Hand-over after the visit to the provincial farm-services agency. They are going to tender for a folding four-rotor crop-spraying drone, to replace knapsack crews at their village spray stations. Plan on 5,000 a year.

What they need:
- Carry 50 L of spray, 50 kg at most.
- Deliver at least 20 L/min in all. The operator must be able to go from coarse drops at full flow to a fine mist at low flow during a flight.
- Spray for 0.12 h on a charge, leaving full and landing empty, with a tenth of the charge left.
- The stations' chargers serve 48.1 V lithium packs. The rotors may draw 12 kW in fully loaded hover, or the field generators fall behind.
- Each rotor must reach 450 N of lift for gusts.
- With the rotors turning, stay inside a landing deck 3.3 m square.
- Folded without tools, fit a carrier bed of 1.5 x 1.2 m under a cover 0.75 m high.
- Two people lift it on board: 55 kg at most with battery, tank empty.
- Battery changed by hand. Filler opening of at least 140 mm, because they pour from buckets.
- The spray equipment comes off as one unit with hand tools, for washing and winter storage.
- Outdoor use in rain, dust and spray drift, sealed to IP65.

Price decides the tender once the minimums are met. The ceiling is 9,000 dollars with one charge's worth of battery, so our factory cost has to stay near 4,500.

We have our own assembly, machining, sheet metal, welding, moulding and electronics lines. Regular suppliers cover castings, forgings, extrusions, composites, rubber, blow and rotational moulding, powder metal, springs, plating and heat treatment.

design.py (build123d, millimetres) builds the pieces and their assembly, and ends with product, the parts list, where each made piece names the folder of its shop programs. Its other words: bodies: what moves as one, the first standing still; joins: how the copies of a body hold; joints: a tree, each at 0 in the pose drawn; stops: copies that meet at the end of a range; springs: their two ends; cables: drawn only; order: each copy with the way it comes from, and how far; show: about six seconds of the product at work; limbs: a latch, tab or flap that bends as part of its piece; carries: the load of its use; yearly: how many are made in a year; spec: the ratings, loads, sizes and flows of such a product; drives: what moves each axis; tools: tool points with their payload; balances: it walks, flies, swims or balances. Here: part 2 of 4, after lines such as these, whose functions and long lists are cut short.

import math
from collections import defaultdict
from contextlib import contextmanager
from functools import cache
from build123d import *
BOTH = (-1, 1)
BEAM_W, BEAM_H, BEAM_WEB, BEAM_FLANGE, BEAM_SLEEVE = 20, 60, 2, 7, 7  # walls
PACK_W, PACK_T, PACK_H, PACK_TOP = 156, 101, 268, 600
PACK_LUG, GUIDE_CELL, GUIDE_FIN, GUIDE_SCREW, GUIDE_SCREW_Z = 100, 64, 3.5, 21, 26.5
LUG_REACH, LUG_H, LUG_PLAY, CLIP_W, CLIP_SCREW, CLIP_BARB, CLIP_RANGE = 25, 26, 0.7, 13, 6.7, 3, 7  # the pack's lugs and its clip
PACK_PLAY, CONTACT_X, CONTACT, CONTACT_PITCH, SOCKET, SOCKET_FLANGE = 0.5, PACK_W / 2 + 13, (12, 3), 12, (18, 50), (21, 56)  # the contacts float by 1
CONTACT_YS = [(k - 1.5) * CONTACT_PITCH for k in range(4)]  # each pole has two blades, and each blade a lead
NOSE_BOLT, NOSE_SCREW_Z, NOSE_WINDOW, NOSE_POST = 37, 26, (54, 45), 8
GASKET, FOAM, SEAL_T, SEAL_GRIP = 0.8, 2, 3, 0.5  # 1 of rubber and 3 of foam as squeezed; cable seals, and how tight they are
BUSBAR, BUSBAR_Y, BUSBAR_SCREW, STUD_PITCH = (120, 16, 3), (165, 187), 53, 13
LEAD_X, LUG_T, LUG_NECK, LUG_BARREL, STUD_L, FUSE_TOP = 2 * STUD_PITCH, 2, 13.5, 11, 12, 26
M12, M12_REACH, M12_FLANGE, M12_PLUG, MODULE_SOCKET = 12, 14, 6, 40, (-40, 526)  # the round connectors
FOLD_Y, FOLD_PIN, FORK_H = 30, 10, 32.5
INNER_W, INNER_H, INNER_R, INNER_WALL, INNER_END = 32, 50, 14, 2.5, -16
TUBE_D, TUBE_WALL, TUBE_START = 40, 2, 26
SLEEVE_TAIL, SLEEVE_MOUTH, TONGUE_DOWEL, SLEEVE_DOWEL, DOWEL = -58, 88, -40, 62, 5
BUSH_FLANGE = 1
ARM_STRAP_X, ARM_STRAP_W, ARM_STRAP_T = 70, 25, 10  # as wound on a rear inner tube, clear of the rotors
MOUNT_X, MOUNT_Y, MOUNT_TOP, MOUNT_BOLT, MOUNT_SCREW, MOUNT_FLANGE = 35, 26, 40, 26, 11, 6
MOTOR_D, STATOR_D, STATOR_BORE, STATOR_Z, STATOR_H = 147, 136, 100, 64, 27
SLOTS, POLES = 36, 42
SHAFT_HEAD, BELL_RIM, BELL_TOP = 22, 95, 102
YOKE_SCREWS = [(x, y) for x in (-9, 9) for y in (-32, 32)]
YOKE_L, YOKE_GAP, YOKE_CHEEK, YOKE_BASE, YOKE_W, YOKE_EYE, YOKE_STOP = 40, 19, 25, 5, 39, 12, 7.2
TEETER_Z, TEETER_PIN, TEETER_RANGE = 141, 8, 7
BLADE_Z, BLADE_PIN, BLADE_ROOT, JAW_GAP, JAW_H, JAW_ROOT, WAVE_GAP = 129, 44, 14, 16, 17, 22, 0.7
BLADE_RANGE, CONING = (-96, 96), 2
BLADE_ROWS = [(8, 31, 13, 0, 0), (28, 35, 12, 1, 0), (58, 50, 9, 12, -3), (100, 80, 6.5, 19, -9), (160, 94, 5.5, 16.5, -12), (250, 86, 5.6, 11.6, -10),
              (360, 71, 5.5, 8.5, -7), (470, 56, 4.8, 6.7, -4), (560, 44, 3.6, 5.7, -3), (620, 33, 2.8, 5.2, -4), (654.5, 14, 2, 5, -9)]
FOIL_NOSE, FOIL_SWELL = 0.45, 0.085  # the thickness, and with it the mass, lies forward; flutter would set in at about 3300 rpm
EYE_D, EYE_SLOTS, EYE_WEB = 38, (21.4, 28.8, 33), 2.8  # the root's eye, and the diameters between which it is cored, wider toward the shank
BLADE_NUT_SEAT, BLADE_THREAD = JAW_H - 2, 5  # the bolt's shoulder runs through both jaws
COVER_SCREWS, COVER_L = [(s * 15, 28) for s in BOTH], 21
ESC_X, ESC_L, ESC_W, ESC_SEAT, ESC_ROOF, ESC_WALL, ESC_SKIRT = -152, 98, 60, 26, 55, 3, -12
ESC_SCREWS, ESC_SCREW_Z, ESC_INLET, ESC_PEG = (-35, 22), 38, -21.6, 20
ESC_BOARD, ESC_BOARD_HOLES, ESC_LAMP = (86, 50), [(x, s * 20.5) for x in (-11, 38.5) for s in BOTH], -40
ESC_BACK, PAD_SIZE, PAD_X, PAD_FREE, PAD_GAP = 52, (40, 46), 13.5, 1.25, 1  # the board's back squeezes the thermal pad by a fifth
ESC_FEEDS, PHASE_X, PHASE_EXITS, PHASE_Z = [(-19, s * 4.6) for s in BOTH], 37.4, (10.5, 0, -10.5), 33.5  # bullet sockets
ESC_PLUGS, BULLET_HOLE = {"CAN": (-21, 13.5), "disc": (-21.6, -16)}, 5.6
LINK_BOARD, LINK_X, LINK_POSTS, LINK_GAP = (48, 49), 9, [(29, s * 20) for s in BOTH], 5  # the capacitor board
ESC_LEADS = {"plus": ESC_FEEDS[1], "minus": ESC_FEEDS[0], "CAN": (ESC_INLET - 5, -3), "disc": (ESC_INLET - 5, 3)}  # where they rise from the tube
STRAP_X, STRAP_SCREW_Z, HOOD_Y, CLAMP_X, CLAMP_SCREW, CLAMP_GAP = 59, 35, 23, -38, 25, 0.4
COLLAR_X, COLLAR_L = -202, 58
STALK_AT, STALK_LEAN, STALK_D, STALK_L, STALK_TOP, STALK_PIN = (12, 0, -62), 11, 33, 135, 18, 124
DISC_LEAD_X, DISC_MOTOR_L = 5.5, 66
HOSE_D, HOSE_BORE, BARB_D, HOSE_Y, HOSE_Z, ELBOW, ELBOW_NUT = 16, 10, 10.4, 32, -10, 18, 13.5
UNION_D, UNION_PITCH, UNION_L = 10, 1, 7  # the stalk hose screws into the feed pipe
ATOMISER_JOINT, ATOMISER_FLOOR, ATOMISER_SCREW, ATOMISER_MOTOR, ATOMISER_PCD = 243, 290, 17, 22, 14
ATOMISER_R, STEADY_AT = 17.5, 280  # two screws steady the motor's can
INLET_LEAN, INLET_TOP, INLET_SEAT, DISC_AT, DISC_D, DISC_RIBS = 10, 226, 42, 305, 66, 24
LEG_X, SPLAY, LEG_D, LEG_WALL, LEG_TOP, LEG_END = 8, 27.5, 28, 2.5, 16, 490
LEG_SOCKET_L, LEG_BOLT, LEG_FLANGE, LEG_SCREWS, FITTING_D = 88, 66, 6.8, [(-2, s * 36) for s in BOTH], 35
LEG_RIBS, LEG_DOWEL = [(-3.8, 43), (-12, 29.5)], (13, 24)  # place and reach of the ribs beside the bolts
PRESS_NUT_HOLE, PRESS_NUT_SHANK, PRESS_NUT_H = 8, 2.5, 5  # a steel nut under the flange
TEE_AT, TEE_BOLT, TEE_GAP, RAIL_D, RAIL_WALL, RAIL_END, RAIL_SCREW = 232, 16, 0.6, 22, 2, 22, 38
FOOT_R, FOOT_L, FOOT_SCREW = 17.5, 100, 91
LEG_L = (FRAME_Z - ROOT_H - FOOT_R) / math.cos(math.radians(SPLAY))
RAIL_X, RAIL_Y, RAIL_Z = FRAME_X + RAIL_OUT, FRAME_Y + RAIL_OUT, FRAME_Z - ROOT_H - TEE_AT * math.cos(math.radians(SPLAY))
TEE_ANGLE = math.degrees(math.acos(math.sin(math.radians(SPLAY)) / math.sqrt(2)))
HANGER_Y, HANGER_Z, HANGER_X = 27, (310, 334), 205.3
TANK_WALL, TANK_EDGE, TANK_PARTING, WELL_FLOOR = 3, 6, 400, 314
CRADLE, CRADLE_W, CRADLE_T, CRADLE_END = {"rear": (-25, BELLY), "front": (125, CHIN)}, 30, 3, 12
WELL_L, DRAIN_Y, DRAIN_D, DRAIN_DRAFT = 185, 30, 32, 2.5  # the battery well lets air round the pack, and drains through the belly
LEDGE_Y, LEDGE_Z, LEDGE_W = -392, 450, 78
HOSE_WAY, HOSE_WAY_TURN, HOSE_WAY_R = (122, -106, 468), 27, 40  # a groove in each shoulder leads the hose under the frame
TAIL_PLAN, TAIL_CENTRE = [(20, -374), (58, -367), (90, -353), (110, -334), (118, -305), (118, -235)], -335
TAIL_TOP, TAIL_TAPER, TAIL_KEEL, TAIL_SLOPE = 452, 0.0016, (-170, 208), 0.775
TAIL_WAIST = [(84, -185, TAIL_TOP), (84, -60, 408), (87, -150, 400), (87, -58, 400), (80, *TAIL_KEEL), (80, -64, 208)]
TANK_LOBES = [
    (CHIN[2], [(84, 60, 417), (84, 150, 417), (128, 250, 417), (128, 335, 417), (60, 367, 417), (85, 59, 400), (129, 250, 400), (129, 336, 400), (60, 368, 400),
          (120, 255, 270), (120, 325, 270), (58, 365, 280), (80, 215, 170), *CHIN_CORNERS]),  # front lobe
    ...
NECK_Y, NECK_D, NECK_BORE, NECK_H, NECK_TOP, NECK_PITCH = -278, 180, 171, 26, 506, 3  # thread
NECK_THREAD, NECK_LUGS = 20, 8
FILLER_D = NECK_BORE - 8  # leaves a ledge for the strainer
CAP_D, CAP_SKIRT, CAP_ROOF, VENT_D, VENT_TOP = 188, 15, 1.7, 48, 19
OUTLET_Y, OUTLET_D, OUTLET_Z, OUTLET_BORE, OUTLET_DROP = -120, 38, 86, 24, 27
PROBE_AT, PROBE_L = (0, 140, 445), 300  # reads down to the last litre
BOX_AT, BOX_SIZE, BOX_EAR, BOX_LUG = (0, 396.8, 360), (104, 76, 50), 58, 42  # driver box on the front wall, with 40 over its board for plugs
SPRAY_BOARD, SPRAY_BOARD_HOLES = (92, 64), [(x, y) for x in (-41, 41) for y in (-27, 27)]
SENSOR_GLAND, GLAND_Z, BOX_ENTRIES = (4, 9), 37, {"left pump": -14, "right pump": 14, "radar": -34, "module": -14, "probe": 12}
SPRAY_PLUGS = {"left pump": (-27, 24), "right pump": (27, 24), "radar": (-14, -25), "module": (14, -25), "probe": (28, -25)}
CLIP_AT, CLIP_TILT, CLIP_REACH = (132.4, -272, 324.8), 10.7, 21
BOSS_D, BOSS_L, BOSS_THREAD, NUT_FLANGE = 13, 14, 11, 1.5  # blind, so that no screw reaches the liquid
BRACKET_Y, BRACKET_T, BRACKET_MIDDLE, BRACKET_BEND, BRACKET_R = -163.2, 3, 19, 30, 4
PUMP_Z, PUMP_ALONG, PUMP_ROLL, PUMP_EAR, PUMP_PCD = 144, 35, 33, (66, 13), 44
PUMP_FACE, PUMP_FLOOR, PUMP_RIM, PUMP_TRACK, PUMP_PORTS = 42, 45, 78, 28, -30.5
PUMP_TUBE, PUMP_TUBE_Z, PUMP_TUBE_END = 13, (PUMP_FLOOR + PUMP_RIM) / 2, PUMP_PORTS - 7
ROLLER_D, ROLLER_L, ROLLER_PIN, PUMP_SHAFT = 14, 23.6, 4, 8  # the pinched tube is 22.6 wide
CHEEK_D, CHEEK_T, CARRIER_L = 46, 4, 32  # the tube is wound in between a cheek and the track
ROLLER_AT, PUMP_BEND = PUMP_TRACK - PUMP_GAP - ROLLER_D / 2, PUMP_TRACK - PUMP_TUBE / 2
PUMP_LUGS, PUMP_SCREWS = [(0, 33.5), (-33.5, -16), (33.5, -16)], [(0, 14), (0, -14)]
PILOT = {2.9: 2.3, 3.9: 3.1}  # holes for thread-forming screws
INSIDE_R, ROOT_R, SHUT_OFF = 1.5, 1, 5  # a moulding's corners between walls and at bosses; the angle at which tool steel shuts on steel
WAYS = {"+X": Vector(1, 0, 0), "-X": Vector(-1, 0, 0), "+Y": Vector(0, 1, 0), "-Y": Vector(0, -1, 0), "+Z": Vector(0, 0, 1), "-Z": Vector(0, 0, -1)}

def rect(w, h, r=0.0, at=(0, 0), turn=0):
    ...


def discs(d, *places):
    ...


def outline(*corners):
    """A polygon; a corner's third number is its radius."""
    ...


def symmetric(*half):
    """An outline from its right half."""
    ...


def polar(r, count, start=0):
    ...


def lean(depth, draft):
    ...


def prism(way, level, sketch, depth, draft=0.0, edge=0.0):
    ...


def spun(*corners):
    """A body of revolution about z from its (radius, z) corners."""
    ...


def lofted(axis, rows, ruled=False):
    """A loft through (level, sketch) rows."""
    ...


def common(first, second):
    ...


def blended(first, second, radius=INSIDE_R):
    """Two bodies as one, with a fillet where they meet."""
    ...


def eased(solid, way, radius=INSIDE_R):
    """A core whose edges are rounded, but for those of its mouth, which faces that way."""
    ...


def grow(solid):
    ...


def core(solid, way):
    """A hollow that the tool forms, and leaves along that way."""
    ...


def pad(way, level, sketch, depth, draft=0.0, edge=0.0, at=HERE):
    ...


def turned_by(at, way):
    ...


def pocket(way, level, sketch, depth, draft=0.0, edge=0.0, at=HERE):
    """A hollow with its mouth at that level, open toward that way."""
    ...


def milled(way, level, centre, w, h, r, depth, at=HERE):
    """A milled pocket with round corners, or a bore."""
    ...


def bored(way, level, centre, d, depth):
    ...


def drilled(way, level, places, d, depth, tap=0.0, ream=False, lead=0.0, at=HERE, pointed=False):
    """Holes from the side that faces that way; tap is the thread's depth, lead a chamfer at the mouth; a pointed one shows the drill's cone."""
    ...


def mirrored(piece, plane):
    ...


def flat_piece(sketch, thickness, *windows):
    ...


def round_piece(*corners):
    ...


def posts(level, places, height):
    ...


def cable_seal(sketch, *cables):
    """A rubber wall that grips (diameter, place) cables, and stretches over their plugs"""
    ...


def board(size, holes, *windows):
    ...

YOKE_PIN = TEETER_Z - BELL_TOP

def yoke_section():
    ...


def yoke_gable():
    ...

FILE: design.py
def make_hub_yoke():
    with BuildPart() as p:
        extrude(Plane.YZ * yoke_section(), YOKE_L / 2, both=True)
        extrude(Plane.XZ * yoke_gable(), YOKE_W + 1, both=True, mode=Mode.INTERSECT)
        bored("-Z", 0, (0, 0), SHAFT_HEAD, YOKE_STOP + 1)
        drilled("-Z", 0, YOKE_SCREWS, 5.5, YOKE_BASE + 1)
        drilled("+Y", YOKE_CHEEK, [(0, YOKE_PIN)], TEETER_PIN, 2 * YOKE_CHEEK + 2, ream=True, lead=0.4)
    return p.part


def make_blade_clamp():
    """Rocks on the teeter pin; its origin lies in the blades' plane."""
    pin, side = TEETER_Z - BLADE_Z, YOKE_GAP - BUSH_FLANGE - 0.1
    with BuildPart() as p:
        pad("Z", 0, rect(2 * BLADE_PIN + 39, 39, 19), JAW_H, 3, 1.5)
        grow(common(prism("Y", 0, symmetric((24, 13), (0, pin + 14, 16)), 25), prism("+Z", 14, rect(70, 37), 20, 3)))
        for s in BOTH:
            pocket("+Z", JAW_H, rect(36, 29, 13, (s * (BLADE_PIN - 3), 0)), 2.5, 7, 1)
            pad("+Z", JAW_H - 3, discs(19, (s * BLADE_PIN, 0)), 3, 7)
            for turn in (0, 60, 120):
                pad("+Z", JAW_H - 3, rect(32, 3.6, 0, (s * BLADE_PIN, 0), turn), 2.6, 7)
        for s, way in zip(BOTH, ("-Y", "+Y")):
            milled(way, s * 20, (0, 3), 58, 60, 6.5, 20 - side)
            milled("+Y", 20, (s * (JAW_ROOT + 25), WAVE_GAP / 2), 50, JAW_GAP + WAVE_GAP, 6.5, 41)
            bored("-Z", -JAW_H, (s * BLADE_PIN, 0), 22, JAW_H - BLADE_NUT_SEAT)
        drilled("+Y", side, [(0, pin)], TEETER_PIN + 2, 2 * side + 2, ream=True, lead=0.4)
        drilled("+Z", JAW_H, [(s * BLADE_PIN, 0) for s in BOTH], FOLD_PIN, 2 * JAW_H + 2, ream=True, lead=0.4)
    return p.part


def blade_point(row, along, side):
    """A point of a section: along runs from -1 at the trailing edge to 1, side from -1 below to 1 above."""
    station, chord, thick, pitch, sweep_back = row
    foil = min(max((station - 20) / 80, 0), 1)
    u = along * chord / 2
    v = side * thick / 2 * math.sqrt(1 - along ** 2) * (1 + FOIL_NOSE * foil * along) / (1 + FOIL_SWELL * foil) + 0.035 * foil * chord * (1 - along ** 2)
    a = math.radians(pitch)
    return Vector(station, sweep_back + u * math.cos(a) - v * math.sin(a), u * math.sin(a) + v * math.cos(a) + lean(max(station - 28, 0), CONING))


@cache
def make_ccw_blade():
    turns = [math.radians(90 + 15 * k) for k in range(24)]
    with BuildPart() as p:
        sections = [Face(Wire(Edge.make_spline([blade_point(row, math.cos(t), math.copysign(1, math.sin(t))) for t in turns], periodic=True, parameters=list(range(25))))) for row in BLADE_ROWS]
        foil = loft(sections, mode=Mode.PRIVATE).solid()
        grow(foil)
        for y, turn in ((-10.4, -11), (-3.5, -5), (3.5, 0), (10.4, 4)):  # flutes under the thick shank
            core(common(Pos(0, 0, -3.2) * foil, Pos(19.6 - abs(y) / 3, y) * Rot(0, 0, turn) * prism("+Z", -16, outline((0, -2.8, 2.4), (90, -5.6, 4), (90, 5.6, 4), (0, 2.8, 2.4)), 30, 1.5)), "-Z")
        pad("Z", 0, discs(EYE_D), BLADE_ROOT / 2, 2, 1)
        inner, outer, wider = (discs(d) for d in EYE_SLOTS)
        slots = outer + (wider & rect(12, EYE_D, 0, (13, 0))) - inner - [rect(EYE_D, EYE_WEB, turn=turn) for turn in (25, 90, 155)]
        for s, way in zip(BOTH, ("-Z", "+Z")):
            pocket(way, s * BLADE_ROOT / 2, slots, 5.5, 2)
        pocket("+Z", BLADE_ROOT / 2, discs(FOLD_PIN + 2), BLADE_ROOT + 1)
    return p.part


def make_cw_blade():
    return mirrored(make_ccw_blade(), Plane.XZ)


def make_end_cover():
    with BuildPart() as p:
        grow(lofted("X", [(0, rect(46, 76, 9, (0, 1))), (12, rect(45, 75, 9, (0, 1))), (COVER_L, rect(27, 68, 6, (0, 1)))], True))
        room = lofted("X", [(-1, rect(42, 72, 7, (0, 1))), (11.2, rect(41, 71, 7, (0, 1))), (COVER_L - 2, rect(25, 65, 4.5, (0, 1)))], True)
        bosses = [prism("-X", COVER_L, rect(20, 11, 5, (1.3 * y, z)), COVER_L + 3, 1) for y, z in COVER_SCREWS]
        core(eased((room - bosses).solid(), "-X", ROOT_R), "-X")
        pocket("+X", COVER_L, discs(7, *COVER_SCREWS), COVER_L - 2.5, 1, 0.4)
        pocket("+X", 3, discs(3.4, *COVER_SCREWS), 4)
        core(prism("Z", -36, outline((-1, 15.2), (18.4, 14, 9), (18.4, -14, 9), (-1, -15.2)), 6), "-X")  # hose way and drain
    return p.part


# Speed controller

def make_controller_case():
    rim = ESC_SEAT + FOAM
    pins = [(6.2 * i, 7.6 * j) for i in range(-5, 8) for j in range(-3, 4)]
    with BuildPart() as p:
        pad("+Z", rim, rect(ESC_L, ESC_W, 5), ESC_ROOF + ESC_WALL - rim, 1.5, 1.5)
        pocket("-Z", rim, rect(ESC_L - 2 * ESC_WALL, ESC_W - 2 * ESC_WALL, 2.5), ESC_ROOF - rim, 2, 0.8)
        pad("+Z", ESC_ROOF + 2, Sketch([rect(3.4, 5, 0, at) for at in pins if min(math.dist(at, h) for h in ESC_BOARD_HOLES) > 7]), 12, 3)
        pad("+Z", ESC_ROOF + 2, discs(7.5, *ESC_BOARD_HOLES), 7, 3)
        pad("-Z", ESC_ROOF + 1, discs(7, *ESC_BOARD_HOLES), ESC_ROOF + 1 - ESC_BACK, 3)
        pad("-Z", ESC_ROOF + 1, rect(PAD_SIZE[0] - 1, PAD_SIZE[1] + 0.4, 2, (PAD_X + 0.4, 0)), ESC_ROOF + 1 - ESC_BACK - PAD_GAP, 3)  # spreads the bridge's heat
        pocket("+Z", ESC_ROOF + ESC_WALL, rect(5, 14, 2, (ESC_LAMP - 1, 0)), 4, 3)
        core(prism("X", ESC_L / 2 - 2, symmetric((15.5, rim - 1), (15, 38.5, 3)), 4), "-Z")
        drilled("-Z", ESC_BACK, ESC_BOARD_HOLES, 3, 8.5, tap=6.5)
        for s, way in zip(BOTH, ("-Y", "+Y")):
            pocket(way, s * ESC_W / 2, rect(24, 3, 1.4, (sum(ESC_SCREWS) / 2, ESC_SCREW_Z - 1)), 1.3, 10)
            drilled(way, s * ESC_W / 2, [(x, ESC_SCREW_Z) for x in ESC_SCREWS], 3.2, 6)
    return p.part


def make_controller_saddle():
    """Closes the case from below, straddles the tube and hoods the phase leads."""
    inside = ESC_W / 2 - ESC_WALL
    with BuildPart() as p:
        pad("-Z", ESC_SEAT, rect(ESC_L, ESC_W, 5), ESC_SEAT - ESC_SKIRT, 0.6)
        pad("-Z", ESC_SEAT, rect(22, 2 * HOOD_Y, 2, (STRAP_X - 2, 0)), 12, 0.6)
        pad("+Z", ESC_SEAT, rect(18, 2 * HOOD_Y, 3, (STRAP_X, 0)), 27, 0.6, 2.5)
        room = prism("+Z", ESC_SKIRT, rect(ESC_L - 5.4, ESC_W - 5.4, 2.5), ESC_SEAT - ESC_SKIRT - 3, 0.5)
        bosses = prism("-Z", ESC_SEAT - 1, discs(6.6, *[(CLAMP_X, s * CLAMP_SCREW) for s in BOTH]), ESC_SEAT - ESC_SKIRT, 0.5)
        core(eased((room - bosses).solid(), "-Z", ROOT_R), "-Z")
        pocket("-Z", 13, rect(16.4, 2 * HOOD_Y - 5.6, INSIDE_R, (STRAP_X - 1.4, 0)), 10.6, 0.6, ROOT_R)
        pocket("-Z", 13, rect(13, 2 * HOOD_Y - 11, 2, (STRAP_X, 0)), 37, 0.5, INSIDE_R)
        pocket("-Z", ESC_SKIRT, discs(PILOT[2.9], *[(CLAMP_X, s * CLAMP_SCREW) for s in BOTH]), 14, 0.6)
        core(prism("X", 10, discs(TUBE_D) + symmetric((20.3, -21), (TUBE_D / 2, 0)), 62), "-Z")
        pad("+Z", ESC_SEAT, Sketch([rect(6.2, 7.6, 1, (x, s * (inside - 4.3))) for x in ESC_SCREWS for s in BOTH]), 16, 0.6)
        pad("-Z", ESC_SEAT - 2, discs(DOWEL - 0.04, (ESC_PEG, 0)), 7, 0.5, 0.6)  # locates it on the tube
        pocket("+Z", ESC_SEAT, discs(19, (ESC_INLET, 0)), 4, 1)
        pocket("+X", STRAP_X + 10, rect(30, 9.5, 3, (0, PHASE_Z)), 21, 0.5)
        for s, way in zip(BOTH, ("-Y", "+Y")):
            pocket(way, s * (ESC_W / 2 + 1), rect(50, 22, 2, (0, 4)) + [rect(10, 4, 1, (x * 37, z)) for x in BOTH for z in (-5, 15)], 2, 3, 0.5)
            pocket(way, s * inside, discs(PILOT[2.9], *[(x, ESC_SCREW_Z) for x in ESC_SCREWS]), 9)
            pocket(way, s * HOOD_Y, discs(PILOT[2.9], (STRAP_X, STRAP_SCREW_Z)), 7)
    return p.part


def make_controller_gasket():
    return flat_piece(rect(ESC_L + 0.8, ESC_W + 0.8, 5.4), SEAL_T, rect(ESC_L - 6.8, ESC_W - 6.8, 2))


def make_phase_seal():
    return cable_seal(symmetric((15.7, ESC_SEAT + FOAM - PHASE_Z), (15.3, 5.3, 3)), *[(6, (y, 0)) for y in PHASE_EXITS])


def inlet_seal(*signals):
    return cable_seal(discs(19 + SEAL_GRIP, (ESC_INLET, 0)), (6, ESC_LEADS["plus"]), (6, ESC_LEADS["minus"]), *[(4, ESC_LEADS[lead]) for lead in signals])


def make_rear_inlet_seal():
    return inlet_seal("CAN", "disc")


def make_front_inlet_seal():
    return inlet_seal("CAN")


def make_controller_board():
    return board(ESC_BOARD, ESC_BOARD_HOLES + LINK_POSTS, discs(BULLET_HOLE, *ESC_FEEDS, *[(PHASE_X, y) for y in PHASE_EXITS]))


def on_link_board(places):
    return [(x - LINK_X, y) for x, y in places]


def make_capacitor_board():
    return board(LINK_BOARD, on_link_board(ESC_BOARD_HOLES[:2] + LINK_POSTS))


def make_controller_strap():
    with BuildPart() as p:
        pad("X", 0, symmetric((12, -24, 6), (HOOD_Y + 4, -10, 6), (HOOD_Y + 4, 42, 1.5), (HOOD_Y, 42), (HOOD_Y, -8.3, 3), (10.4, -TUBE_D / 2, 3)), 7, 0.5)
        for s, way in zip(BOTH, ("-Y", "+Y")):
            pocket(way, s * (HOOD_Y + 4), discs(3.4, (0, STRAP_SCREW_Z)), 5)
    return p.part


def make_controller_clamp():
    """Its ears stand off the saddle, so that two screws draw it onto the tube."""
    top = ESC_SKIRT - CLAMP_GAP
    with BuildPart() as p:
        grow(common(prism("X", 0, discs(TUBE_D + 7) + rect(60, 7, 1, (0, top)), 8), prism("-Z", top, rect(12, 70), 14, 1)))
        core(common(prism("X", 0, discs(TUBE_D), 9), prism("-Z", top + 1, rect(16, 60), 14)), "+Z")
        pocket("-Z", top - 3.5, discs(3.4, *[(0, s * CLAMP_SCREW) for s in BOTH]), 4)
    return p.part


def make_status_lens():
    with BuildPart() as p:
        pad("+Z", 0, rect(12.5, 55, 4.4), 12, 2, 3.5)
        pocket("-Z", 0, rect(8.5, 51, 2.4), 10, 2, 1.5)
    return p.part


def make_arm_collar():
    r = TUBE_D / 2
    with BuildPart() as p:
        grow(spun((0, 0), (r + 2.2, 0), (r + 2.4, 26), (r + 3.4, 27), (r + 3.4, 28), (r + 2, 30), (r + 1.5, COLLAR_L), (0, COLLAR_L)))
        pad("Z", 27.5, rect(9, TUBE_D + 11, 1.5), 5, 3)  # a lug on each side
        pocket("-Z", 0, discs(TUBE_D - 1), COLLAR_L + 1)
    return p.part


def mount_stirrup():
    """The U that the foot and the stalk bracket share; it is screwed to the mount's sides."""
    pad("X", 0, symmetric((MOUNT_Y + 3, -40, 2), (MOUNT_Y + 3, 9, 1), (MOUNT_Y, 9), (MOUNT_Y, -36.5, 1)), 19, 0.5)
    for s, way in zip(BOTH, ("-Y", "+Y")):
        pocket(way, s * (MOUNT_Y + 3), discs(4.5, *[(x * MOUNT_SCREW, 0) for x in BOTH]), 4)


def make_arm_foot():
    with BuildPart() as p:
        mount_stirrup()
        pad("X", 0, symmetric((9, -104, 4), (16, -62, 30), (27, -38)), 11, 1)
        for s, way in zip(BOTH, ("-X", "+X")):
            pocket(way, s * 11, symmetric((10.2, -76, 2), (12.6, -61, 20), (22, -40.2, 1)) + symmetric((6.2, -100.5, 2), (9.7, -79, 2)), 11, 1)
    return p.part


# Atomisers

def make_stalk_bracket():
    """A bolt carries the stalk between two cheeks; a key in its bore keeps it from swinging."""
    x, _, z = STALK_AT
    key = Pos(x, z) * Rot(0, 0, STALK_LEAN) * outline((-13.4, 26.6), (-13.4, 10.6), (-10.6, 8.4), (12.6, 8.4), (13.4, 9.6), (13.4, 18.4), (9, 22.4))
    with BuildPart() as p:
        mount_stirrup()
        grow(common(prism("Y", 0, key, 3), prism("X", 0, rect(3.4, 60, 0, (0, -60)), 30, 0.5)))
        for s, way in zip(BOTH, ("-Y", "+Y")):
            cheek = prism("Y", 0, outline((-14, -38), (x - 19, z - 11.3, 8), (x + 11, z - 10.8, 9), (x + 11, z + 8, 5), (18, -38)), 30)
            grow(common(cheek, prism("X", 0, rect(4, 60, 0, (s * (STALK_D / 2 + 2.3), -60)), 30, 0.5)))
            pocket(way, s * (STALK_D / 2 + 5), discs(5.5, (x, z)), 6)
    return p.part


def hose_eye(level, way):
    pad(way, level, discs(HOSE_D + 6.4, (0, HOSE_Y)), 8, 1)
    pad(way, level, rect(15, 16, 0, (0, 18)), 3.5, 1)
    pocket(way, level + 8 * WAYS[way].Z, discs(HOSE_D + 1.2, (0, HOSE_Y)), 9, 1)


def make_stalk():
    r, eye = STALK_D / 2, -75
    with BuildPart() as p:
        grow(spun((0, -STALK_L), (r - 0.6, -STALK_L), (r, eye), (r - 0.85, STALK_TOP), (0, STALK_TOP)))
        pad("+Z", eye, rect(9, STALK_D + 1.8, 1), STALK_TOP - eye, 0.5)
        hose_eye(eye, "+Z")
        pocket("-Z", -STALK_L, discs(27.4), STALK_L + eye, 0.5)
        pocket("+Z", STALK_TOP, discs(27.4), STALK_TOP + 1 - eye, 0.5)
        for s, way in zip(BOTH, ("-Y", "+Y")):
            pocket(way, s * (r + 1), discs(BEAM_SLEEVE) + discs(4, (0, -STALK_PIN)), 6)
        pocket("-Y", -r - 1, rect(7, 26, 3.4, (0, -44)), 6, 1)
    return p.part


def make_atomiser_housing():
    """Covers the motor; its neck plugs into the stalk."""
    joint, eye, screws = -ATOMISER_JOINT, -200, [(s * ATOMISER_SCREW, 0) for s in BOTH]
    with BuildPart() as p:
        shell = spun((0, joint), (20.6, joint), (20.2, eye), (19.5, -188, 20), (14, -168, 20), (13.6, -STALK_L), (13.38, -110), (0, -110))
        fork = HOSE_Y + lean(INLET_TOP + eye, INLET_LEAN)  # steadies the hose above its union
        pad("+Z", eye, symmetric((12, 0), (12, fork + 3, 1.2), (HOSE_D / 2, fork + 3, 1.2), (HOSE_D / 2, fork - HOSE_D / 2, HOSE_D / 2 - 0.5)), 3)
        pocket("+Y", fork + 5, rect(24, eye - joint, 0, (0, (eye + joint) / 2)), fork + 5)
        grow(shell)
        core(spun((0, joint - 1), (17.8, joint - 1), (17.3, eye), (16.7, -188, 18), (11.1, -168, 22), (10.5, -109), (0, -109)), "-Z")
        for s in BOTH:
            grow(common(shell, prism("-Z", -160, rect(16, 11.6, 5.4, (s * (ATOMISER_SCREW + 2.5), 0)), 90, 0.6)))
            pocket("+Z", -109, rect(14, 8.4, 4, (s * (ATOMISER_SCREW + 3), 0)), ATOMISER_JOINT - 112, 0.52)
        pocket("-Z", joint, discs(3.2, *screws), 4)
        for s, way in zip(BOTH, ("-Y", "+Y")):
            pocket(way, s * 15, discs(4, (0, -STALK_PIN)), 6)
    return p.part


def make_atomiser_seal():
    return cable_seal(discs(21 + 2 * SEAL_GRIP), (4, (DISC_LEAD_X, 0)))


def make_atomiser_gasket():
    return flat_piece(discs(42.4), 1, discs(23), discs(3.2, *[(s * ATOMISER_SCREW, 0) for s in BOTH]))


INLET = Pos(0, HOSE_Y, -INLET_TOP) * Rot(-INLET_LEAN, 0, 0)


def make_atomiser_body():
    """Carries the motor, the shroud and the feed pipe."""
    top, floor, screws = -ATOMISER_JOINT - GASKET, -ATOMISER_FLOOR, [(s * ATOMISER_SCREW, 0) for s in BOTH]
    with BuildPart() as p:
        shell = spun((0, floor - 9), (29, floor - 9), (29, floor - 6.5), (ATOMISER_R, floor + 1, 2 * INSIDE_R), (ATOMISER_R, top - 9.5, 2 * INSIDE_R), (20.6, top - 5), (20.6, top), (0, top))
        grow(blended(shell, INLET * spun((0, -71), (7.5, -71), (7.5, -INLET_SEAT - 0.6), (0, 1 - INLET_SEAT)), ROOT_R))
        pocket("+Z", top + 4, discs(56), 4)
        pocket("+Z", top, discs(7.6, (0, 22.8)), top - floor + 4, 0.6)
        core(common(*[prism("-Z", top, plan, top - floor, 0.6, INSIDE_R) for plan in (discs(29.6), rect(27.4, 40))]), "+Z")
        pocket("+Z", top, discs(PILOT[2.9], *screws), 7)
        pocket("+Z", floor, discs(5) + discs(2.9, *polar(ATOMISER_PCD / 2, 2)), 3)
        core(spun((0, floor - 13), (31, floor - 13), (31, floor - 9), (27, floor - 9), (17, floor - 3, 2 * INSIDE_R), (0, floor - 3)), "-Z")
        drilled("+Z", 1 - INLET_SEAT, [(0, 0)], BARB_D + 0.2, 34, at=INLET)
        for s, way in zip(BOTH, ("-X", "+X")):
            drilled(way, s * ATOMISER_R, [(0, -STEADY_AT)], PILOT[2.9], 5)
    return p.part


def make_feed_pipe():
    """Leads the liquid from the hose onto the disc."""
    barb = BARB_D / 2
    with BuildPart() as p:
        grow(spun((0, -68), (barb - 0.2, -68), (barb + 0.05, -INLET_SEAT), (7.1, -INLET_SEAT), (7.6, -4), (8.9, -4), (9, 0), (0, 0)))
        pocket("-Z", -68, discs(7.2), 40, 0.6)
        pocket("+Z", 0, discs(7.2), 29, 0.6)
        drilled("+Z", 0, [(0, 0)], UNION_D, UNION_L + 4, tap=UNION_L + 1)
    return p.part


def d_shape(d, flat):
    return discs(d) - rect(d, d, 0, (d / 2 + flat, 0))


def make_atomiser_disc():
    r = DISC_D / 2
    with BuildPart() as p:
        grow(spun((0, -2), (r - 0.2, -2), (r, 0), (4.6, 0, 1), (4.4, 8), (0, 8)))
        pad("+Z", -0.5, Sketch([Rot(0, 0, 360 * k / DISC_RIBS) * rect(r - 13, 1.4, 0, (r / 2 + 6, 0)) for k in range(DISC_RIBS)]), 3, 2)
        pocket("+Z", 8, d_shape(3.96, 1.5), 8)
        pocket("+Z", 8, d_shape(4.2, 1.62), 4, 1)
        pocket("+Z", 0, discs(3.1), 3)
    return p.part


# Legs

UPRIGHT = Rot(0, SPLAY, 0)  # the frame's axes, seen from a leg

def make_leg_socket():
    r, screws = FITTING_D / 2, [(x - LEG_X, y) for x, y in LEG_SCREWS]
    with BuildPart() as p:
        grow(common(prism("-Z", 30, outline((21, 14, 8), (-1, 45, 7), (-23, 45, 7), (-23, -45, 7), (-1, -45, 7), (21, -14, 8)), 60, 1.5), UPRIGHT * prism("-Z", 0, rect(90, 90), LEG_FLANGE)))
        for x, reach in LEG_RIBS:
            top = -lean(x, SPLAY) - 3
            grow(common(prism("-Z", top, rect(3.6, 90, 0, (x, 0)), 36, 1), prism("X", 0, symmetric((reach, top), (reach - 0.3, top - 8), (10, top - 34)), 30)))
        grow(common(prism("-Z", 14, discs(FITTING_D + 3), 14 + LEG_SOCKET_L, 0.9), UPRIGHT * prism("-Z", -1, rect(200, 90), 120)))
        pocket("-Z", -LEG_SOCKET_L, discs(LEG_D - 0.5), LEG_SOCKET_L - LEG_TOP - 0.5, 1.1)
        pocket("+Z", 12, discs(27), LEG_TOP + 8, 2, 1.5)
        bored("-Z", -LEG_SOCKET_L, (0, 0), LEG_D + 0.2, LEG_SOCKET_L - LEG_TOP)
        drilled("+X", r + 0.5, [(0, -LEG_BOLT)], 5.5, FITTING_D + 3)
        drilled("+Z", 0, screws, PRESS_NUT_HOLE, LEG_FLANGE + 1, at=UPRIGHT)
        drilled("+Z", 0, [(LEG_DOWEL[0] - LEG_X, LEG_DOWEL[1])], DOWEL, LEG_FLANGE + 1, ream=True, at=UPRIGHT)
    return p.part


TEE_TURN = math.degrees(math.atan2(1, -math.cos(math.radians(SPLAY))))


def leg_tube(hand):
    r = LEG_D / 2
    with BuildPart() as p:
        extrude(Plane.XY.offset(-LEG_TOP) * (discs(LEG_D) - discs(LEG_D - 2 * LEG_WALL)), LEG_TOP - LEG_END)
        drilled("+X", r, [(0, -LEG_BOLT)], 5.2, LEG_D + 3)
        drilled("+Y", r, [(0, TEE_BOLT - TEE_AT)], 5.2, LEG_D + 3, at=Rot(0, 0, hand * TEE_TURN))
        drilled("+X", r, [(0, FOOT_SCREW - LEG_L)], PILOT[3.9], 5)
    return p.part


def make_right_leg():
    return leg_tube(1)


def make_left_leg():
    return leg_tube(-1)


BRANCH = Rot(0, TEE_ANGLE, 0)


def make_right_tee_half():
    """Two halves are drawn onto the leg and the rail by a bolt through each."""
    def trunk(d, start, end):
        return common(prism("Z", 0, discs(d), 60), prism("+Y", TEE_GAP / 2, rect(50, end - start, 0, (0, (start + end) / 2)), 20, 1))
    with BuildPart() as p:
        grow(trunk(FITTING_D, -26, 26))
        grow(BRANCH * trunk(RAIL_D + 7, 0, RAIL_SCREW + 9))
        core(trunk(LEG_D, -28, 28), "-Y")
        core(BRANCH * trunk(RAIL_D, RAIL_END - 0.5, RAIL_SCREW + 11), "-Y")
        core(BRANCH * trunk(RAIL_D - 3, 0, RAIL_END), "-Y")
        pocket("+Y", FITTING_D / 2, discs(5.5, (0, TEE_BOLT)), 5)
        pocket("+Y", FITTING_D / 2, discs(5.5, (0, RAIL_SCREW)), 8, at=BRANCH)
    return p.part


def make_left_tee_half():
    return mirrored(make_right_tee_half(), Plane.XZ)


RAIL_TILT = math.degrees(math.atan(math.tan(math.radians(SPLAY)) / math.sqrt(2)))


def cradle_run(end):
    """The slope and length of a strap from the tank's corner to the rail."""
    x, z, r = CRADLE[end][1]
    span, step = math.hypot(RAIL_X - x, RAIL_Z - z), r - RAIL_D / 2
    return math.degrees(math.atan2(RAIL_Z - z, RAIL_X - x) + math.asin(step / span)), math.sqrt(span ** 2 - step ** 2)


def cradle_seat(end):
    """Where a strap lies on the right rail, seen from the rail's middle; z points out through the strap."""
    return Pos(0, CRADLE[end][0]) * Rot(0, 180 - cradle_run(end)[0], 0) * Pos(0, 0, RAIL_D / 2)


def cradle_corners(end):
    """The right half of a strap's centre line."""
    y, (x, z, r) = CRADLE[end]
    bend = r + CRADLE_T / 2
    return [Vector(x + lean(bend, cradle_run(end)[0] / 2), y, z - bend), (Pos(RAIL_X, 0, RAIL_Z) * cradle_seat(end) * Pos(-CRADLE_END, 0, CRADLE_T / 2)).position]


def cradle_strap(end):
    """Runs from rail to rail under the tank: it carries the load, and ties the left legs to the right"""
    r, half = CRADLE[end][1][2], cradle_corners(end)
    with BuildPart() as p:
        with BuildLine(mode=Mode.PRIVATE) as line:
            FilletPolyline(*half[::-1], *[(-c.X, c.Y, c.Z) for c in half], radius=r + CRADLE_T / 2)
        sweep(Plane(half[1], x_dir=(0, 1, 0), z_dir=half[0] - half[1]) * rect(CRADLE_W, CRADLE_T), line.wire())
        for s in BOTH:
            drilled("+Z", CRADLE_T, [(0, 0)], 5.5, CRADLE_T + 1, at=cradle_bolt(end, s))
    return p.part


def cradle_bolt(end, side):
    y = CRADLE[end][0]
    return Pos(0, y) * Rot(0, 0, 90 - 90 * side) * Pos(RAIL_X, -y, RAIL_Z) * cradle_seat(end)


def make_rear_cradle_strap():
    return cradle_strap("rear")


def make_front_cradle_strap():
    return cradle_strap("front")


def make_right_rail():
    r = RAIL_D / 2
    with BuildPart() as p:
        extrude(Plane.XZ * (discs(RAIL_D) - discs(RAIL_D - 2 * RAIL_WALL)), RAIL_Y - RAIL_END, both=True)
        drilled("+X", r, [(HANGER_Y, 0)], PILOT[3.9], 5)
        drilled("+X", r, [(s * (RAIL_Y - RAIL_SCREW), 0) for s in BOTH], 5.2, RAIL_D + 2)
        for end in CRADLE:
            drilled("+Z", 0, [(0, 0)], 5.2, RAIL_D + 2, at=Rot(0, RAIL_TILT, 0) * cradle_seat(end))
    return p.part


def make_left_rail():
    return mirrored(make_right_rail(), Plane.XZ)


def make_foot():
    """Its origin is the middle of its ball."""
    r, seat = LEG_D / 2, LEG_L - LEG_END
    with BuildPart() as p:
        grow(spun((0, -FOOT_R), (FOOT_R + 0.1, -FOOT_R, FOOT_R), (FOOT_R + 0.1, 26, 30), (16, 42, 30), (16.5, FOOT_L), (0, FOOT_L)))
        grow(prism("Y", 0, symmetric((15, 2), (19.5, 22, 10), (18.5, 70, 10), (15, 82)), 2))
        pocket("+Z", FOOT_L, discs(2 * r - 0.7), FOOT_L - seat)
        pocket("+Z", seat, discs(14), seat, 2, 5)
        pocket("+Y", 18, discs(4.3, (0, FOOT_SCREW)), 5)
    return p.part


def make_tank_hanger():
    """A ring on the rail with a tab up to the tank's side. It keeps the tank in its cradle; the holes' play leaves the weight to the straps."""
    x, (low, z) = HANGER_X - RAIL_X, (level - RAIL_Z for level in HANGER_Z)
    with BuildPart() as p:
        pad("Y", 0, discs(RAIL_D + 7.4), 14, 1)
        pad("Y", 0, outline((x, 4), (x + 4.4, -3), (x + 4.4, z + 11, 1), (x, z + 11, 1)), 13, 0.5)
        pad("Y", 0, outline((x + 2, 5), (4, 5), (x + 2, low - 6)), 1.5)
        for s, way in zip(BOTH, ("-Y", "+Y")):
            pocket(way, s * 14, discs(RAIL_D + 0.35), 14, 0.5)
        drilled("+X", x + 4.4, [(0, low), (0, z)], 6.6, 7)
        drilled("+X", RAIL_D / 2 + 3.7, [(0, 0)], 4.3, 6, at=Rot(0, -RAIL_TILT, 0))
    return p.part


# Tank

def tail_corners():
    """The filler lobe narrows above and below the parting, and a slope cuts it off underneath."""
    corners = list(TAIL_WAIST)
    for x, y in TAIL_PLAN:
        knee = (TANK_PARTING - TAIL_KEEL[1] - TAIL_SLOPE * (TAIL_KEEL[0] - y)) / (1 + TAIL_SLOPE * TAIL_TAPER * (y - TAIL_CENTRE))
        for z, size in ((TAIL_TOP, 0.96), (TANK_PARTING, 1), (TANK_PARTING - knee, 1 - TAIL_TAPER * knee)):
            corners.append((x * size, TAIL_CENTRE + (y - TAIL_CENTRE) * size, z))
    return corners


def well_plan(more):
    return rect(PACK_W + 16 + 2 * more, WELL_L + 2 * more, 14 + more)


def tank_body(wall):
    """The tank's outside, or with a wall its inside."""
    with BuildPart(mode=Mode.PRIVATE) as p:
        for radius, corners in [(28, tail_corners()), *TANK_LOBES]:
            lobe = ConvexPolyhedron([(s * x, y, z) for x, y, z in corners for s in BOTH], mode=Mode.PRIVATE)
            add(lobe.solid().offset_3d([], radius - wall))
        spout = OUTLET_D / 2 - wall
        add(Pos(0, OUTLET_Y, OUTLET_Z) * spun((0, wall), (spout, wall, 5.5 - wall), (spout + 0.5, 16 + wall / 5), (spout + 12, 42 + wall / 5), (0, 44)))
        add(prism("-Z", 480, well_plan(wall), 480 - WELL_FLOOR + wall, 1.5, 5 + wall), mode=Mode.SUBTRACT)  # room for the pack
        add(prism("-Z", 470, well_plan(52 + 1.55 * wall), 48, 50), mode=Mode.SUBTRACT)
        drain, drop = DRAIN_D / 2 + wall, WELL_FLOOR - OUTLET_Z
        add(Pos(0, DRAIN_Y, WELL_FLOOR) * spun((0, 5), (drain, 5), (drain + lean(drop, DRAIN_DRAFT), -drop), (0, -drop)), mode=Mode.SUBTRACT)
        fillet(p.edges(Select.NEW), TANK_EDGE - wall)
        add(prism("-Z", LEDGE_Z + 30, rect(LEDGE_W + 24 + 2 * wall, 80 + 2 * wall, 32 + wall, (0, LEDGE_Y - 28)), 30 + wall, 22, 4 + wall), mode=Mode.SUBTRACT)  # the ledge under the filler
        fillet(p.edges(Select.NEW), TANK_EDGE - wall)
        groove = HOSE_WAY_R + wall
        for s in BOTH:
            along = Pos(s * HOSE_WAY[0], *HOSE_WAY[1:]) * Rot(0, 0, s * HOSE_WAY_TURN) * Rot(90, 0, 90)
            add(along * spun((0, -groove), (groove + 0.5, -groove, groove), (groove + 0.5, 120), (0, 120)), mode=Mode.SUBTRACT)
    return p.solid()


def wing(side):
    """On the outer face of the pump bracket's wing, where its bend ends: y up, z off the face, x outward on the right."""
    return Pos(side * BRACKET_MIDDLE, BRACKET_Y + BRACKET_R, PUMP_Z) * Rot(0, 0, side * BRACKET_BEND) * Pos(0, -BRACKET_R - BRACKET_T) * Rot(90, 0, 0)


def facing(point, way):
    return Plane(point, z_dir=WAYS[way]).location


# The faces of the welded bosses, with z out of the tank
HANGER_NUTS = [facing((s * HANGER_X, HANGER_Y, z), way) for s, way in zip(BOTH, ("-X", "+X")) for z in HANGER_Z]
BRACKET_NUTS = [wing(s) * Pos(s * PUMP_EAR[0], PUMP_EAR[1], -BRACKET_T) for s in BOTH]
CLIP_NUTS = [Pos(s * CLIP_AT[0], *CLIP_AT[1:]) * Rot(0, s * (90 + CLIP_TILT), 0) * Pos(0, 0, NUT_FLANGE) for s in BOTH]
DRIVER_BOX = Pos(BOX_AT) * Rot(-90, 0, 0)
BOX_NUTS = [DRIVER_BOX * Pos(s * BOX_EAR, 0) for s in BOTH]


def make_tank():
    with BuildPart() as p:
        grow(tank_body(0))
        add(tank_body(TANK_WALL), mode=Mode.SUBTRACT)
        bored("+Z", NECK_TOP - NECK_H, (0, NECK_Y), FILLER_D, 4)
        for nut in HANGER_NUTS + BRACKET_NUTS + CLIP_NUTS + BOX_NUTS:
            drilled("+Z", -1, [(0, 0)], BOSS_D, 7, at=nut)
        drilled("-Z", OUTLET_Z, [(0, OUTLET_Y)], OUTLET_BORE, 11)
        drilled("+Z", PROBE_AT[2], [PROBE_AT[:2]], 16, 9)
    return p.part


def make_filler_neck():
    """Threaded, and welded onto the tank; its origin lies on its rim. One with the real tank"""
    r = NECK_D / 2
    with BuildPart() as p:
        grow(spun((0, -NECK_H), (r + 2, -NECK_H), (r + 1.95, 2 - NECK_H), (r + 0.6, 3 - NECK_H), (r + 0.3, 0), (0, 0)))
        lugs = Sketch([Rot(0, 0, 360 * (k + 0.5) / NECK_LUGS) * rect(6, 26, 0, (r, 0)) for k in range(NECK_LUGS)]) & discs(NECK_D + 3.8)
        pad("+Z", 1 - NECK_H, lugs, NECK_H - NECK_THREAD - 1.5, 1)  # the welding chuck drives on these
        pocket("+Z", 0, discs(NECK_BORE), NECK_H + 1, 0.6)
        add(spun((r, -NECK_THREAD), (r + 1, -NECK_THREAD), (r + 1, 0), (r - 2, 0), (r, -2)), mode=Mode.SUBTRACT)
    return p.part


CAP_MINOR = NECK_D - 1.08 * NECK_PITCH


def make_filler_cap():
    """Its origin lies on the neck's rim."""
    r, roof, vent = CAP_D / 2, CAP_ROOF, VENT_D / 2
    with BuildPart() as p:
        grow(spun((0, -CAP_SKIRT), (r + 1.5, -CAP_SKIRT), (r + 1.4, 3 - CAP_SKIRT), (r, 3.5 - CAP_SKIRT), (r - 0.4, roof + 3, 2.5), (80, roof + 3), (vent + 0.2, roof + 7), (vent, VENT_TOP), (0, VENT_TOP)))
        for turn in range(30, 390, 60):
            grow(Rot(0, 0, turn) * prism("Y", 0, outline((vent - 1, 4), (86, 3), (86, roof + 3.4), (vent - 1, roof + 9)), 1.2))
        pad("+Z", -CAP_SKIRT, rect(CAP_D + 8, 3, 1), CAP_SKIRT + 1, 1)  # a grip on each side
        core(spun((0, -CAP_SKIRT - 1), (CAP_MINOR / 2 + 0.17, -CAP_SKIRT - 1), (CAP_MINOR / 2, roof), (80, roof), (vent - 2.6, roof + 4), (vent - 3, VENT_TOP + 1), (0, VENT_TOP + 1)), "-Z")
        add(prism("-Z", roof - 2, discs(NECK_D), CAP_SKIRT), mode=Mode.SUBTRACT)
    return p.part


def make_cap_gasket():
    return flat_piece(discs(CAP_MINOR + 0.12), 2, discs(NECK_D - 16))


def make_vent_plug():
    """Soft, and stretched over the cap's collar; air comes in past its valve. Its origin lies on the collar's rim."""
    vent = VENT_D / 2
    with BuildPart() as p:
        grow(spun((0, -7.5), (vent + 2.8, -7.5), (vent + 3, 0), (vent + 4.5, 0), (vent + 4.3, 3, 1), (0, 3)))
        pad("+Z", 0, outline((-20, 15), (-39, 0, 4), (-20, -15)), 2.6, 2)
        core(spun((0, -8.5), (vent - 0.34, -8.5), (vent - 0.5, 0), (0, 0)), "-Z")
        pocket("+Z", 3, discs(44), 0.8, 20)
        pocket("+Z", 3, discs(3) + discs(3.6, *polar(5.6, 4)) + discs(2.6, (-32, 0)), 4)
    return p.part


def make_outlet_tee():
    """Its origin lies on the sump's face."""
    barb = BARB_D / 2
    with BuildPart() as p:
        grow(spun((0, -OUTLET_DROP - 8), (8, -OUTLET_DROP - 7.6, 4), (9, -17), (14, -13), (14, 0), (OUTLET_BORE / 2, 0), (OUTLET_BORE / 2, 3), (0, 3)))
        grow(Pos(0, 0, -OUTLET_DROP) * Rot(0, 90, 0) * spun((0, -22), (barb - 0.6, -22), (barb, -20), (barb, -11), (7, -10.5), (7, 10.5), (barb, 11), (barb, 20), (barb - 0.6, 22), (0, 22)))
        core(spun((0, -OUTLET_DROP - 5), (5, -OUTLET_DROP - 5, 2), (6, -16), (9.6, -11), (10, 3), (OUTLET_BORE / 2, 3), (OUTLET_BORE / 2, 0), (16, 0), (16, 6), (0, 6)), "+Z")
        for s, way in zip(BOTH, ("-X", "+X")):
            pocket(way, s * 22, discs(7.2, (0, -OUTLET_DROP)), 19, 0.5)
    return p.part


def make_driver_box():
    """The spray driver's box; its back lies on the tank's bosses."""
    w, h, depth = BOX_SIZE
    lugs = [(0, s * BOX_LUG) for s in BOTH]
    with BuildPart() as p:
        pad("+Z", 0, rect(w, h, 6), depth, 0.5)
        pad("+Z", 0, rect(2 * BOX_EAR + 16, 18, 5), 3, 1)
        pad("+Z", 0, rect(3, 2 * BOX_LUG), depth, 0.5)
        pad("+Z", 0, discs(6.6, *lugs), depth + FOAM, 0.5)
        pocket("+Z", depth, rect(w - 5, h - 5, 3.5), depth - 2.5, 0.5, 1)
        pocket("+Z", depth + FOAM, discs(PILOT[2.9], *lugs), 14, 0.6)
        pocket("-Z", 0, discs(2.8, *lugs), 16, 0.5)
        pocket("+Z", 3, discs(5.5, *[(s * BOX_EAR, 0) for s in BOTH]), 4)
        posts(2.5, SPRAY_BOARD_HOLES, NOSE_POST)
        for s, way in zip(BOTH, ("-Y", "+Y")):
            for lead, x in BOX_ENTRIES.items():
                if s * SPRAY_PLUGS[lead][1] > 0:
                    pocket(way, s * (h / 2 + 1), discs(M12 + 0.2 if lead in BOX_SOCKETS else SENSOR_GLAND[1], (x, GLAND_Z)), 5)
    return p.part


def make_driver_lid():
    w, h, _ = BOX_SIZE
    with BuildPart() as p:
        pad("+Z", 0, rect(w - 0.5, h - 0.5, 6), 3, 2, 1)
        pad("+Z", 0, rect(10, 2 * BOX_LUG + 10, 4), 3, 2)
        pad("-Z", 0, rect(w - 5.4, h - 5.4, 3.3), 2 + FOAM, 2)
        pocket("-Z", -2 - FOAM, rect(w - 9, h - 9, 2), 2 + FOAM, 2)
        pocket("+Z", 3, discs(3.4, *[(0, s * BOX_LUG) for s in BOTH]) + discs(4.5, (-18, 0), (18, 0)), 4)
    return p.part


def make_driver_gasket():
    w, h, _ = BOX_SIZE
    return flat_piece(rect(w + 0.8, h + 0.8, 6.4), SEAL_T, rect(w - 5.2, h - 5.2, 3.4))


def make_spray_board():
    return board(SPRAY_BOARD, SPRAY_BOARD_HOLES)


# Pumps

def pump_place(side):
    return wing(side) * Pos(side * PUMP_ALONG, 0) * Rot(0, 0, side * PUMP_ROLL)


def bracket_wing(side):
    """One wing in the flat, from where its bend ends."""
    ear_x, ear_y = PUMP_EAR
    rim = [(0, -16), (12, -16, 4), (20, -25, 8), (52, -25, 12), (62, 0, 6), (ear_x + 9, ear_y - 7, 5), (ear_x + 9, ear_y + 9, 7), (48, 24, 10), (14, 24, 12), (8, -8, 5), (0, -8)]
    return outline(*[(side * c[0], *c[1:]) for c in rim]) - discs(5.5, (side * ear_x, ear_y)) - discs(24, (side * PUMP_ALONG, 0))


def make_pump_bracket():
    """Hugs the sump; each wing carries a pump."""
    strap = rect(BRACKET_T, 8, 0, (BRACKET_Y - BRACKET_T / 2, PUMP_Z - 12))
    with BuildPart() as p:
        extrude(Plane.YZ * strap, BRACKET_MIDDLE, both=True)
        for s in BOTH:
            revolve(Plane.YZ.offset(s * BRACKET_MIDDLE) * strap, Axis((s * BRACKET_MIDDLE, BRACKET_Y + BRACKET_R, 0), (0, 0, s)), BRACKET_BEND)
            extrude(wing(s) * bracket_wing(s), BRACKET_T, dir=turned_by(wing(s), "-Z"))
            drilled("+Z", 0, polar(PUMP_PCD / 2, 4), 3, 7, tap=5, at=pump_place(s))
    return p.part


def pump_plan(r, bottom):
    with BuildSketch() as s:
        with BuildLine():
            FilletPolyline((-r, 0), (-r, bottom), (r, bottom), (r, 0), radius=2)
            CenterArc((0, 0), r, 0, 180)
        make_face()
    return s.sketch


def make_pump_housing():
    with BuildPart() as p:
        pad("-Z", PUMP_RIM, pump_plan(PUMP_TRACK + 3.2, PUMP_PORTS - 0.2), PUMP_RIM - PUMP_FACE, 0.5, 1.5)
        pad("-Z", PUMP_RIM, discs(7, *PUMP_LUGS), 10, 1)
        pocket("+Z", PUMP_RIM, pump_plan(PUMP_TRACK + 0.1, PUMP_PORTS + 2.6), PUMP_RIM - PUMP_FLOOR, 0.5, INSIDE_R)
        for s in BOTH:
            core(Pos(s * PUMP_BEND, 0) * prism("Y", PUMP_PORTS + 1, symmetric((PUMP_TUBE / 2 - 0.5, PUMP_TUBE_Z - PUMP_TUBE / 2, 6.2), (PUMP_TUBE / 2 + 0.6, PUMP_RIM + 1)), 4.5), "+Z")
        pocket("+Z", PUMP_FLOOR, discs(16), 4)
        pocket("+Z", PUMP_RIM, discs(PILOT[2.9], *PUMP_LUGS), 11, 0.6)
        for at in PUMP_SCREWS:
            core(Pos(*at) * spun((0, PUMP_FACE - 1), (1.7, PUMP_FACE - 1), (1.7, PUMP_FLOOR - 1.76), (3.46, PUMP_FLOOR), (0, PUMP_FLOOR)), "+Z")
    return p.part


def make_pump_cover():
    with BuildPart() as p:
        pad("+Z", 0, pump_plan(PUMP_TRACK + 3.2, PUMP_PORTS - 0.2), 3, 2, 1.5)
        pad("+Z", 0, discs(8, *PUMP_LUGS), 3, 2)
        pad("+Z", 2, discs(23), 7, 4, 3)
        for turn in (0, 60, 120):
            grow(Rot(0, 0, turn) * prism("Y", 0, symmetric((26, 2), (26, 3.2), (9, 7)), 1))
        pocket("-Z", 0, discs(15.4), 4.6, 1)
        pocket("-Z", 4.6, discs(13), 1.6, 3)
        pocket("+Z", 3, discs(3.4, *PUMP_LUGS), 4)
        bored("-Z", 0, (0, 0), 15.94, 5)  # tight on a 688 bearing
    return p.part


def make_roller_carrier():
    """One of two cheeks that meet hub to hub on the shaft's flat, and keep the tube under the rollers."""
    hub = CARRIER_L / 2
    with BuildPart() as p:
        pad("+Z", 0, discs(CHEEK_D), CHEEK_T, 1)
        pad("+Z", 0, discs(15), hub, 0.5)
        pocket("+Z", hub, d_shape(PUMP_SHAFT - 0.08, 3), hub + 1)
        pocket("+Z", CHEEK_T, discs(ROLLER_PIN - 0.08, *polar(ROLLER_AT, 3)), CHEEK_T + 1)
        pocket("+Z", hub, d_shape(PUMP_SHAFT + 0.3, 3.15), 10, 0.7)
    return p.part


def make_pump_roller():
    """An oil-filled bronze bush, since it spins at 4600 rpm on its pin"""
    return flat_piece(discs(ROLLER_D), ROLLER_L, discs(ROLLER_PIN + 0.06))


# Bought parts

HEADS = {"ISO4762": {2.5: (4.5, 2.5), 3: (5.5, 3), 4: (7, 4), 5: (8.5, 5), 6: (10, 6)},
         "ISO7380": {3: (5.7, 1.65), 4: (7.6, 2.2), 5: (9.5, 2.75), 6: (10.5, 3.3), 8: (14, 4.4)},
         "TAPPING": {2.9: (5.5, 2.4), 3.9: (7.4, 3.2)}}
NUTS = {3: (5.5, 2.4, 4), 5: (8, 4.7, 6.2), 6: (10, 5.2, 7), 8: (13, 6.8, 9.2)}


def hexagon(flats):
    return outline(*polar(flats / math.sqrt(3), 6))


def make_screw(standard, d, length):
    head, high = HEADS[standard][d]
    crown = {"ISO4762": [(head / 2, high - 0.4), (head / 2 - 0.4, high)], "ISO7380": [(head / 2, 0.15 * high), (0.45 * head, 0.4 * high), (0.22 * head, high)],
             "TAPPING": [(head / 2, 0.58 * high), (0.33 * head, high)]}[standard]
    tip = [(0.1 * d, -length), (d / 2, 0.8 * d - length)] if standard == "TAPPING" else [(0.4 * d, -length), (d / 2, 0.1 * d - length)]
    with BuildPart() as p:
        grow(spun((0, -length), *tip, (d / 2, 0), (head / 2, 0), *crown, (0, high)))
        pocket("+Z", high, hexagon(d * (0.8 if standard == "ISO4762" else 0.6)), 0.55 * high)
    return p.part


def make_pump_face_screw():
    return round_piece((0, -8), (1.5, -8), (1.5, -1.86), (3.36, 0), (0, 0))


def make_nut(d):
    flats, high, collar = NUTS[d]
    with BuildPart() as p:
        pad("+Z", 0, hexagon(flats), high)
        pad("+Z", high, discs(0.94 * flats), collar - high, 15)
        pocket("+Z", collar, discs(d), collar)
    return p.part


def make_thin_nut(d, flats, high):
    return flat_piece(hexagon(flats), high, discs(d))


def make_press_nut():
    knurl = PRESS_NUT_HOLE / 2 + 0.04
    return round_piece((3, -PRESS_NUT_SHANK), (knurl, -PRESS_NUT_SHANK), (knurl, 0), (5.5, 0), (5.5, PRESS_NUT_H, 0.5), (3, PRESS_NUT_H))


def make_shoulder_bolt(d, length, thread, thread_length):
    with BuildPart() as p:
        grow(spun((0, -length - thread_length), (thread / 2, -length - thread_length), (thread / 2, -length), (d / 2 - 0.32, -length), (d / 2 - 0.02, 0.3 - length),
                  (d / 2 - 0.02, 0), (0.75 * d, 0), (0.75 * d, 3.5, 1), (0, 3.5)))
        pocket("+Z", 3.5, hexagon(d / 2), 2.5)
    return p.part


def make_bush(d, length):
    """A flanged bush; the flange stands on z = 0."""
    return round_piece((d / 2 + 0.02, -length), (d / 2 + 1, -length), (d / 2 + 1, 0), (d / 2 + 4, 0), (d / 2 + 4, BUSH_FLANGE), (d / 2 + 0.02, BUSH_FLANGE))


def make_ring(bore, outside, high):
    return flat_piece(discs(outside), high, discs(bore))


def make_pin(d, length):
    return round_piece((0, 0), (d / 2 - 0.4, 0), (d / 2, 0.4), (d / 2, length - 0.4), (d / 2 - 0.4, length), (0, length))


def make_stator():
    with BuildPart() as p:
        extrude(discs(STATOR_BORE + 10) - discs(STATOR_BORE + 0.04), STATOR_H)
        shoes = discs(STATOR_D) - discs(STATOR_D - 4) - [Rot(0, 0, 360 * (k + 0.5) / SLOTS) * rect(8, 2.4, 0, (STATOR_D / 2, 0)) for k in range(SLOTS)]
        with Locations((0, 0, STATOR_H / 2)), PolarLocations(60.5, SLOTS):
            Box(12, 8.4, STATOR_H + 6)
        extrude(shoes, STATOR_H)
    return p.part


def make_magnet_ring():
    with BuildPart() as p:
        extrude(Plane.XY.offset(-2) * (discs(MOTOR_D) - discs(MOTOR_D - 4)), BELL_RIM - STATOR_Z + 2)
        with Locations((0, 0, STATOR_H / 2)), PolarLocations(STATOR_D / 2 + 2.25, POLES):
            Box(3.5, 8.4, STATOR_H)
    return p.part


@cache
def make_battery_pack():
    """Its top is z = 0; a lug on each side stands in a guide, and one carries the contact blades."""
    with BuildPart() as p:
        grow(common(prism("X", 0, symmetric((PACK_T / 2, -PACK_H), (PACK_T / 2, -18, 4), (PACK_T / 2 - 14, 0, 4)), 90), prism("-Z", 1, rect(PACK_W, PACK_T + 1, 9), 300)))
        pocket("+Z", 1, Sketch([rect(2.6, 14, 0, (6 * k, s * (PACK_T / 2 - 6))) for k in range(-8, 9) for s in BOTH]), 15)
        pocket("-Y", -PACK_T / 2, rect(104, 2.5, 1, (0, -22)) + rect(104, 26, 2, (0, -40)), 0.8)
        pocket("+Z", 0, rect(72, 30, 8), 1.5)
        for s, way in zip(BOTH, ("-X", "+X")):
            pocket(way, s * PACK_W / 2, rect(24, 14, 0, (0, -19)), 4)
        section = Pos(0, -PACK_LUG) * symmetric((GUIDE_CELL / 2 - LUG_PLAY, 0, 2), (GUIDE_CELL / 2 - LUG_PLAY, LUG_H))  # clears the guide's fillets
        pad("X", 0, section, PACK_W / 2 + LUG_REACH)
        pad("-Z", -PACK_LUG, Sketch([rect(*CONTACT, 0, (CONTACT_X, y)) for y in CONTACT_YS]), 14)
    return p.part


def make_battery_handle():
    half = PACK_W / 2
    with BuildPart() as p:
        pad("Y", 0, symmetric((half + 3, -6), (half + 3, 6, 3), (48, 31, 14), (0, 31)) - symmetric((half, -7), (half, 0), (half - 14, 0), (43, 20, 10)), 11)
        for s, way in zip(BOTH, ("-X", "+X")):
            pad(way, s * half, rect(PACK_T - 4, 30, 6, (0, -19)), 3)
            pad(way, s * (half - 4), rect(24, 14, 0, (0, -19)), 5)
        bumpers = [Pos(x * (half - 7), y * (PACK_T / 2 - 8.7)) * prism("Z", -18, rect(22, 18, 6), 17, 0, 4) for x in BOTH for y in BOTH]
        add(bumpers)
        add(make_battery_pack(), mode=Mode.SUBTRACT)
    return p.part


def make_battery_socket():
    wide, thick = CONTACT
    with BuildPart() as p:
        pad("-Z", 0, rect(*[size - 0.2 for size in SOCKET], 2), 30)
        pad("-Z", 0, rect(*SOCKET_FLANGE, 3), 1.2)
        pocket("+Z", 0, Sketch([rect(wide + 2, thick, 0, (0, y)) for y in CONTACT_YS]), 15)
        pocket("+Z", 0, Sketch([rect(wide + 4, thick + 2.2, 0, (0, y)) for y in CONTACT_YS]), 2, 30)
    return p.part


def make_lug(d, upright=True):
    """A crimped lug for an M5 stud and a lead of that diameter; its barrel lies toward +y."""
    with BuildPart() as p:
        pad("+Z", 0, discs(10) + rect(min(d + 1, 7), LUG_NECK, 0, (0, LUG_NECK / 2)), LUG_T)
        if upright:
            pad("+Z", 0, discs(d + 1.6, (0, LUG_NECK)), LUG_BARREL)
        else:
            pad("+Y", 8, discs(d + 1.6, (0, d / 2 + 0.9)), LUG_BARREL)
        pocket("+Z", LUG_T, discs(5.3), LUG_T)
    return p.part


def make_busbar_stud():
    """Its head bears under the bar, and its knurl bites into the hole."""
    return round_piece((0, -1.2), (3.9, -1.2), (3.9, 0), (2.54, 0), (2.54, BUSBAR[2] - 0.5), (2.5, BUSBAR[2]), (2.5, STUD_L - 0.6), (1.9, STUD_L), (0, STUD_L))


def make_fused_lug():
    with BuildPart() as p:
        add(make_lug(3))
        pad("+Z", LUG_T, discs(8, (0, LUG_NECK)), FUSE_TOP - LUG_T)
    return p.part


def make_vent_valve():
    return round_piece((0, -1.6), (9, -0.5), (9, 0), (1.6, 0), (1.6, 2.2), (2.2, 2.4), (1, 3.6), (0, 3.6))


def make_hose_clamp(d, wide):
    with BuildPart() as p:
        pad("Z", 0, discs(d + 0.8) + rect(3, 5, 0.8, (d / 2 + 1, 0)), wide / 2)
        pocket("+Z", wide / 2, discs(d - 0.4), wide)
    return p.part


def make_arm_strap():
    """As wound on an inner tube in flight; it ties the folded arms to the handle"""
    return flat_piece(rect(INNER_W + 2 * ARM_STRAP_T, INNER_H + 2 * ARM_STRAP_T, INNER_R + ARM_STRAP_T), ARM_STRAP_W, rect(INNER_W - 0.1, INNER_H - 0.1, INNER_R - 0.05))


def make_antenna():
    return round_piece((0, -3), (3.9, -3), (3.9, 0), (12, 0), (12, 6), (9, 8), (9, 80, 3), (0, 80))
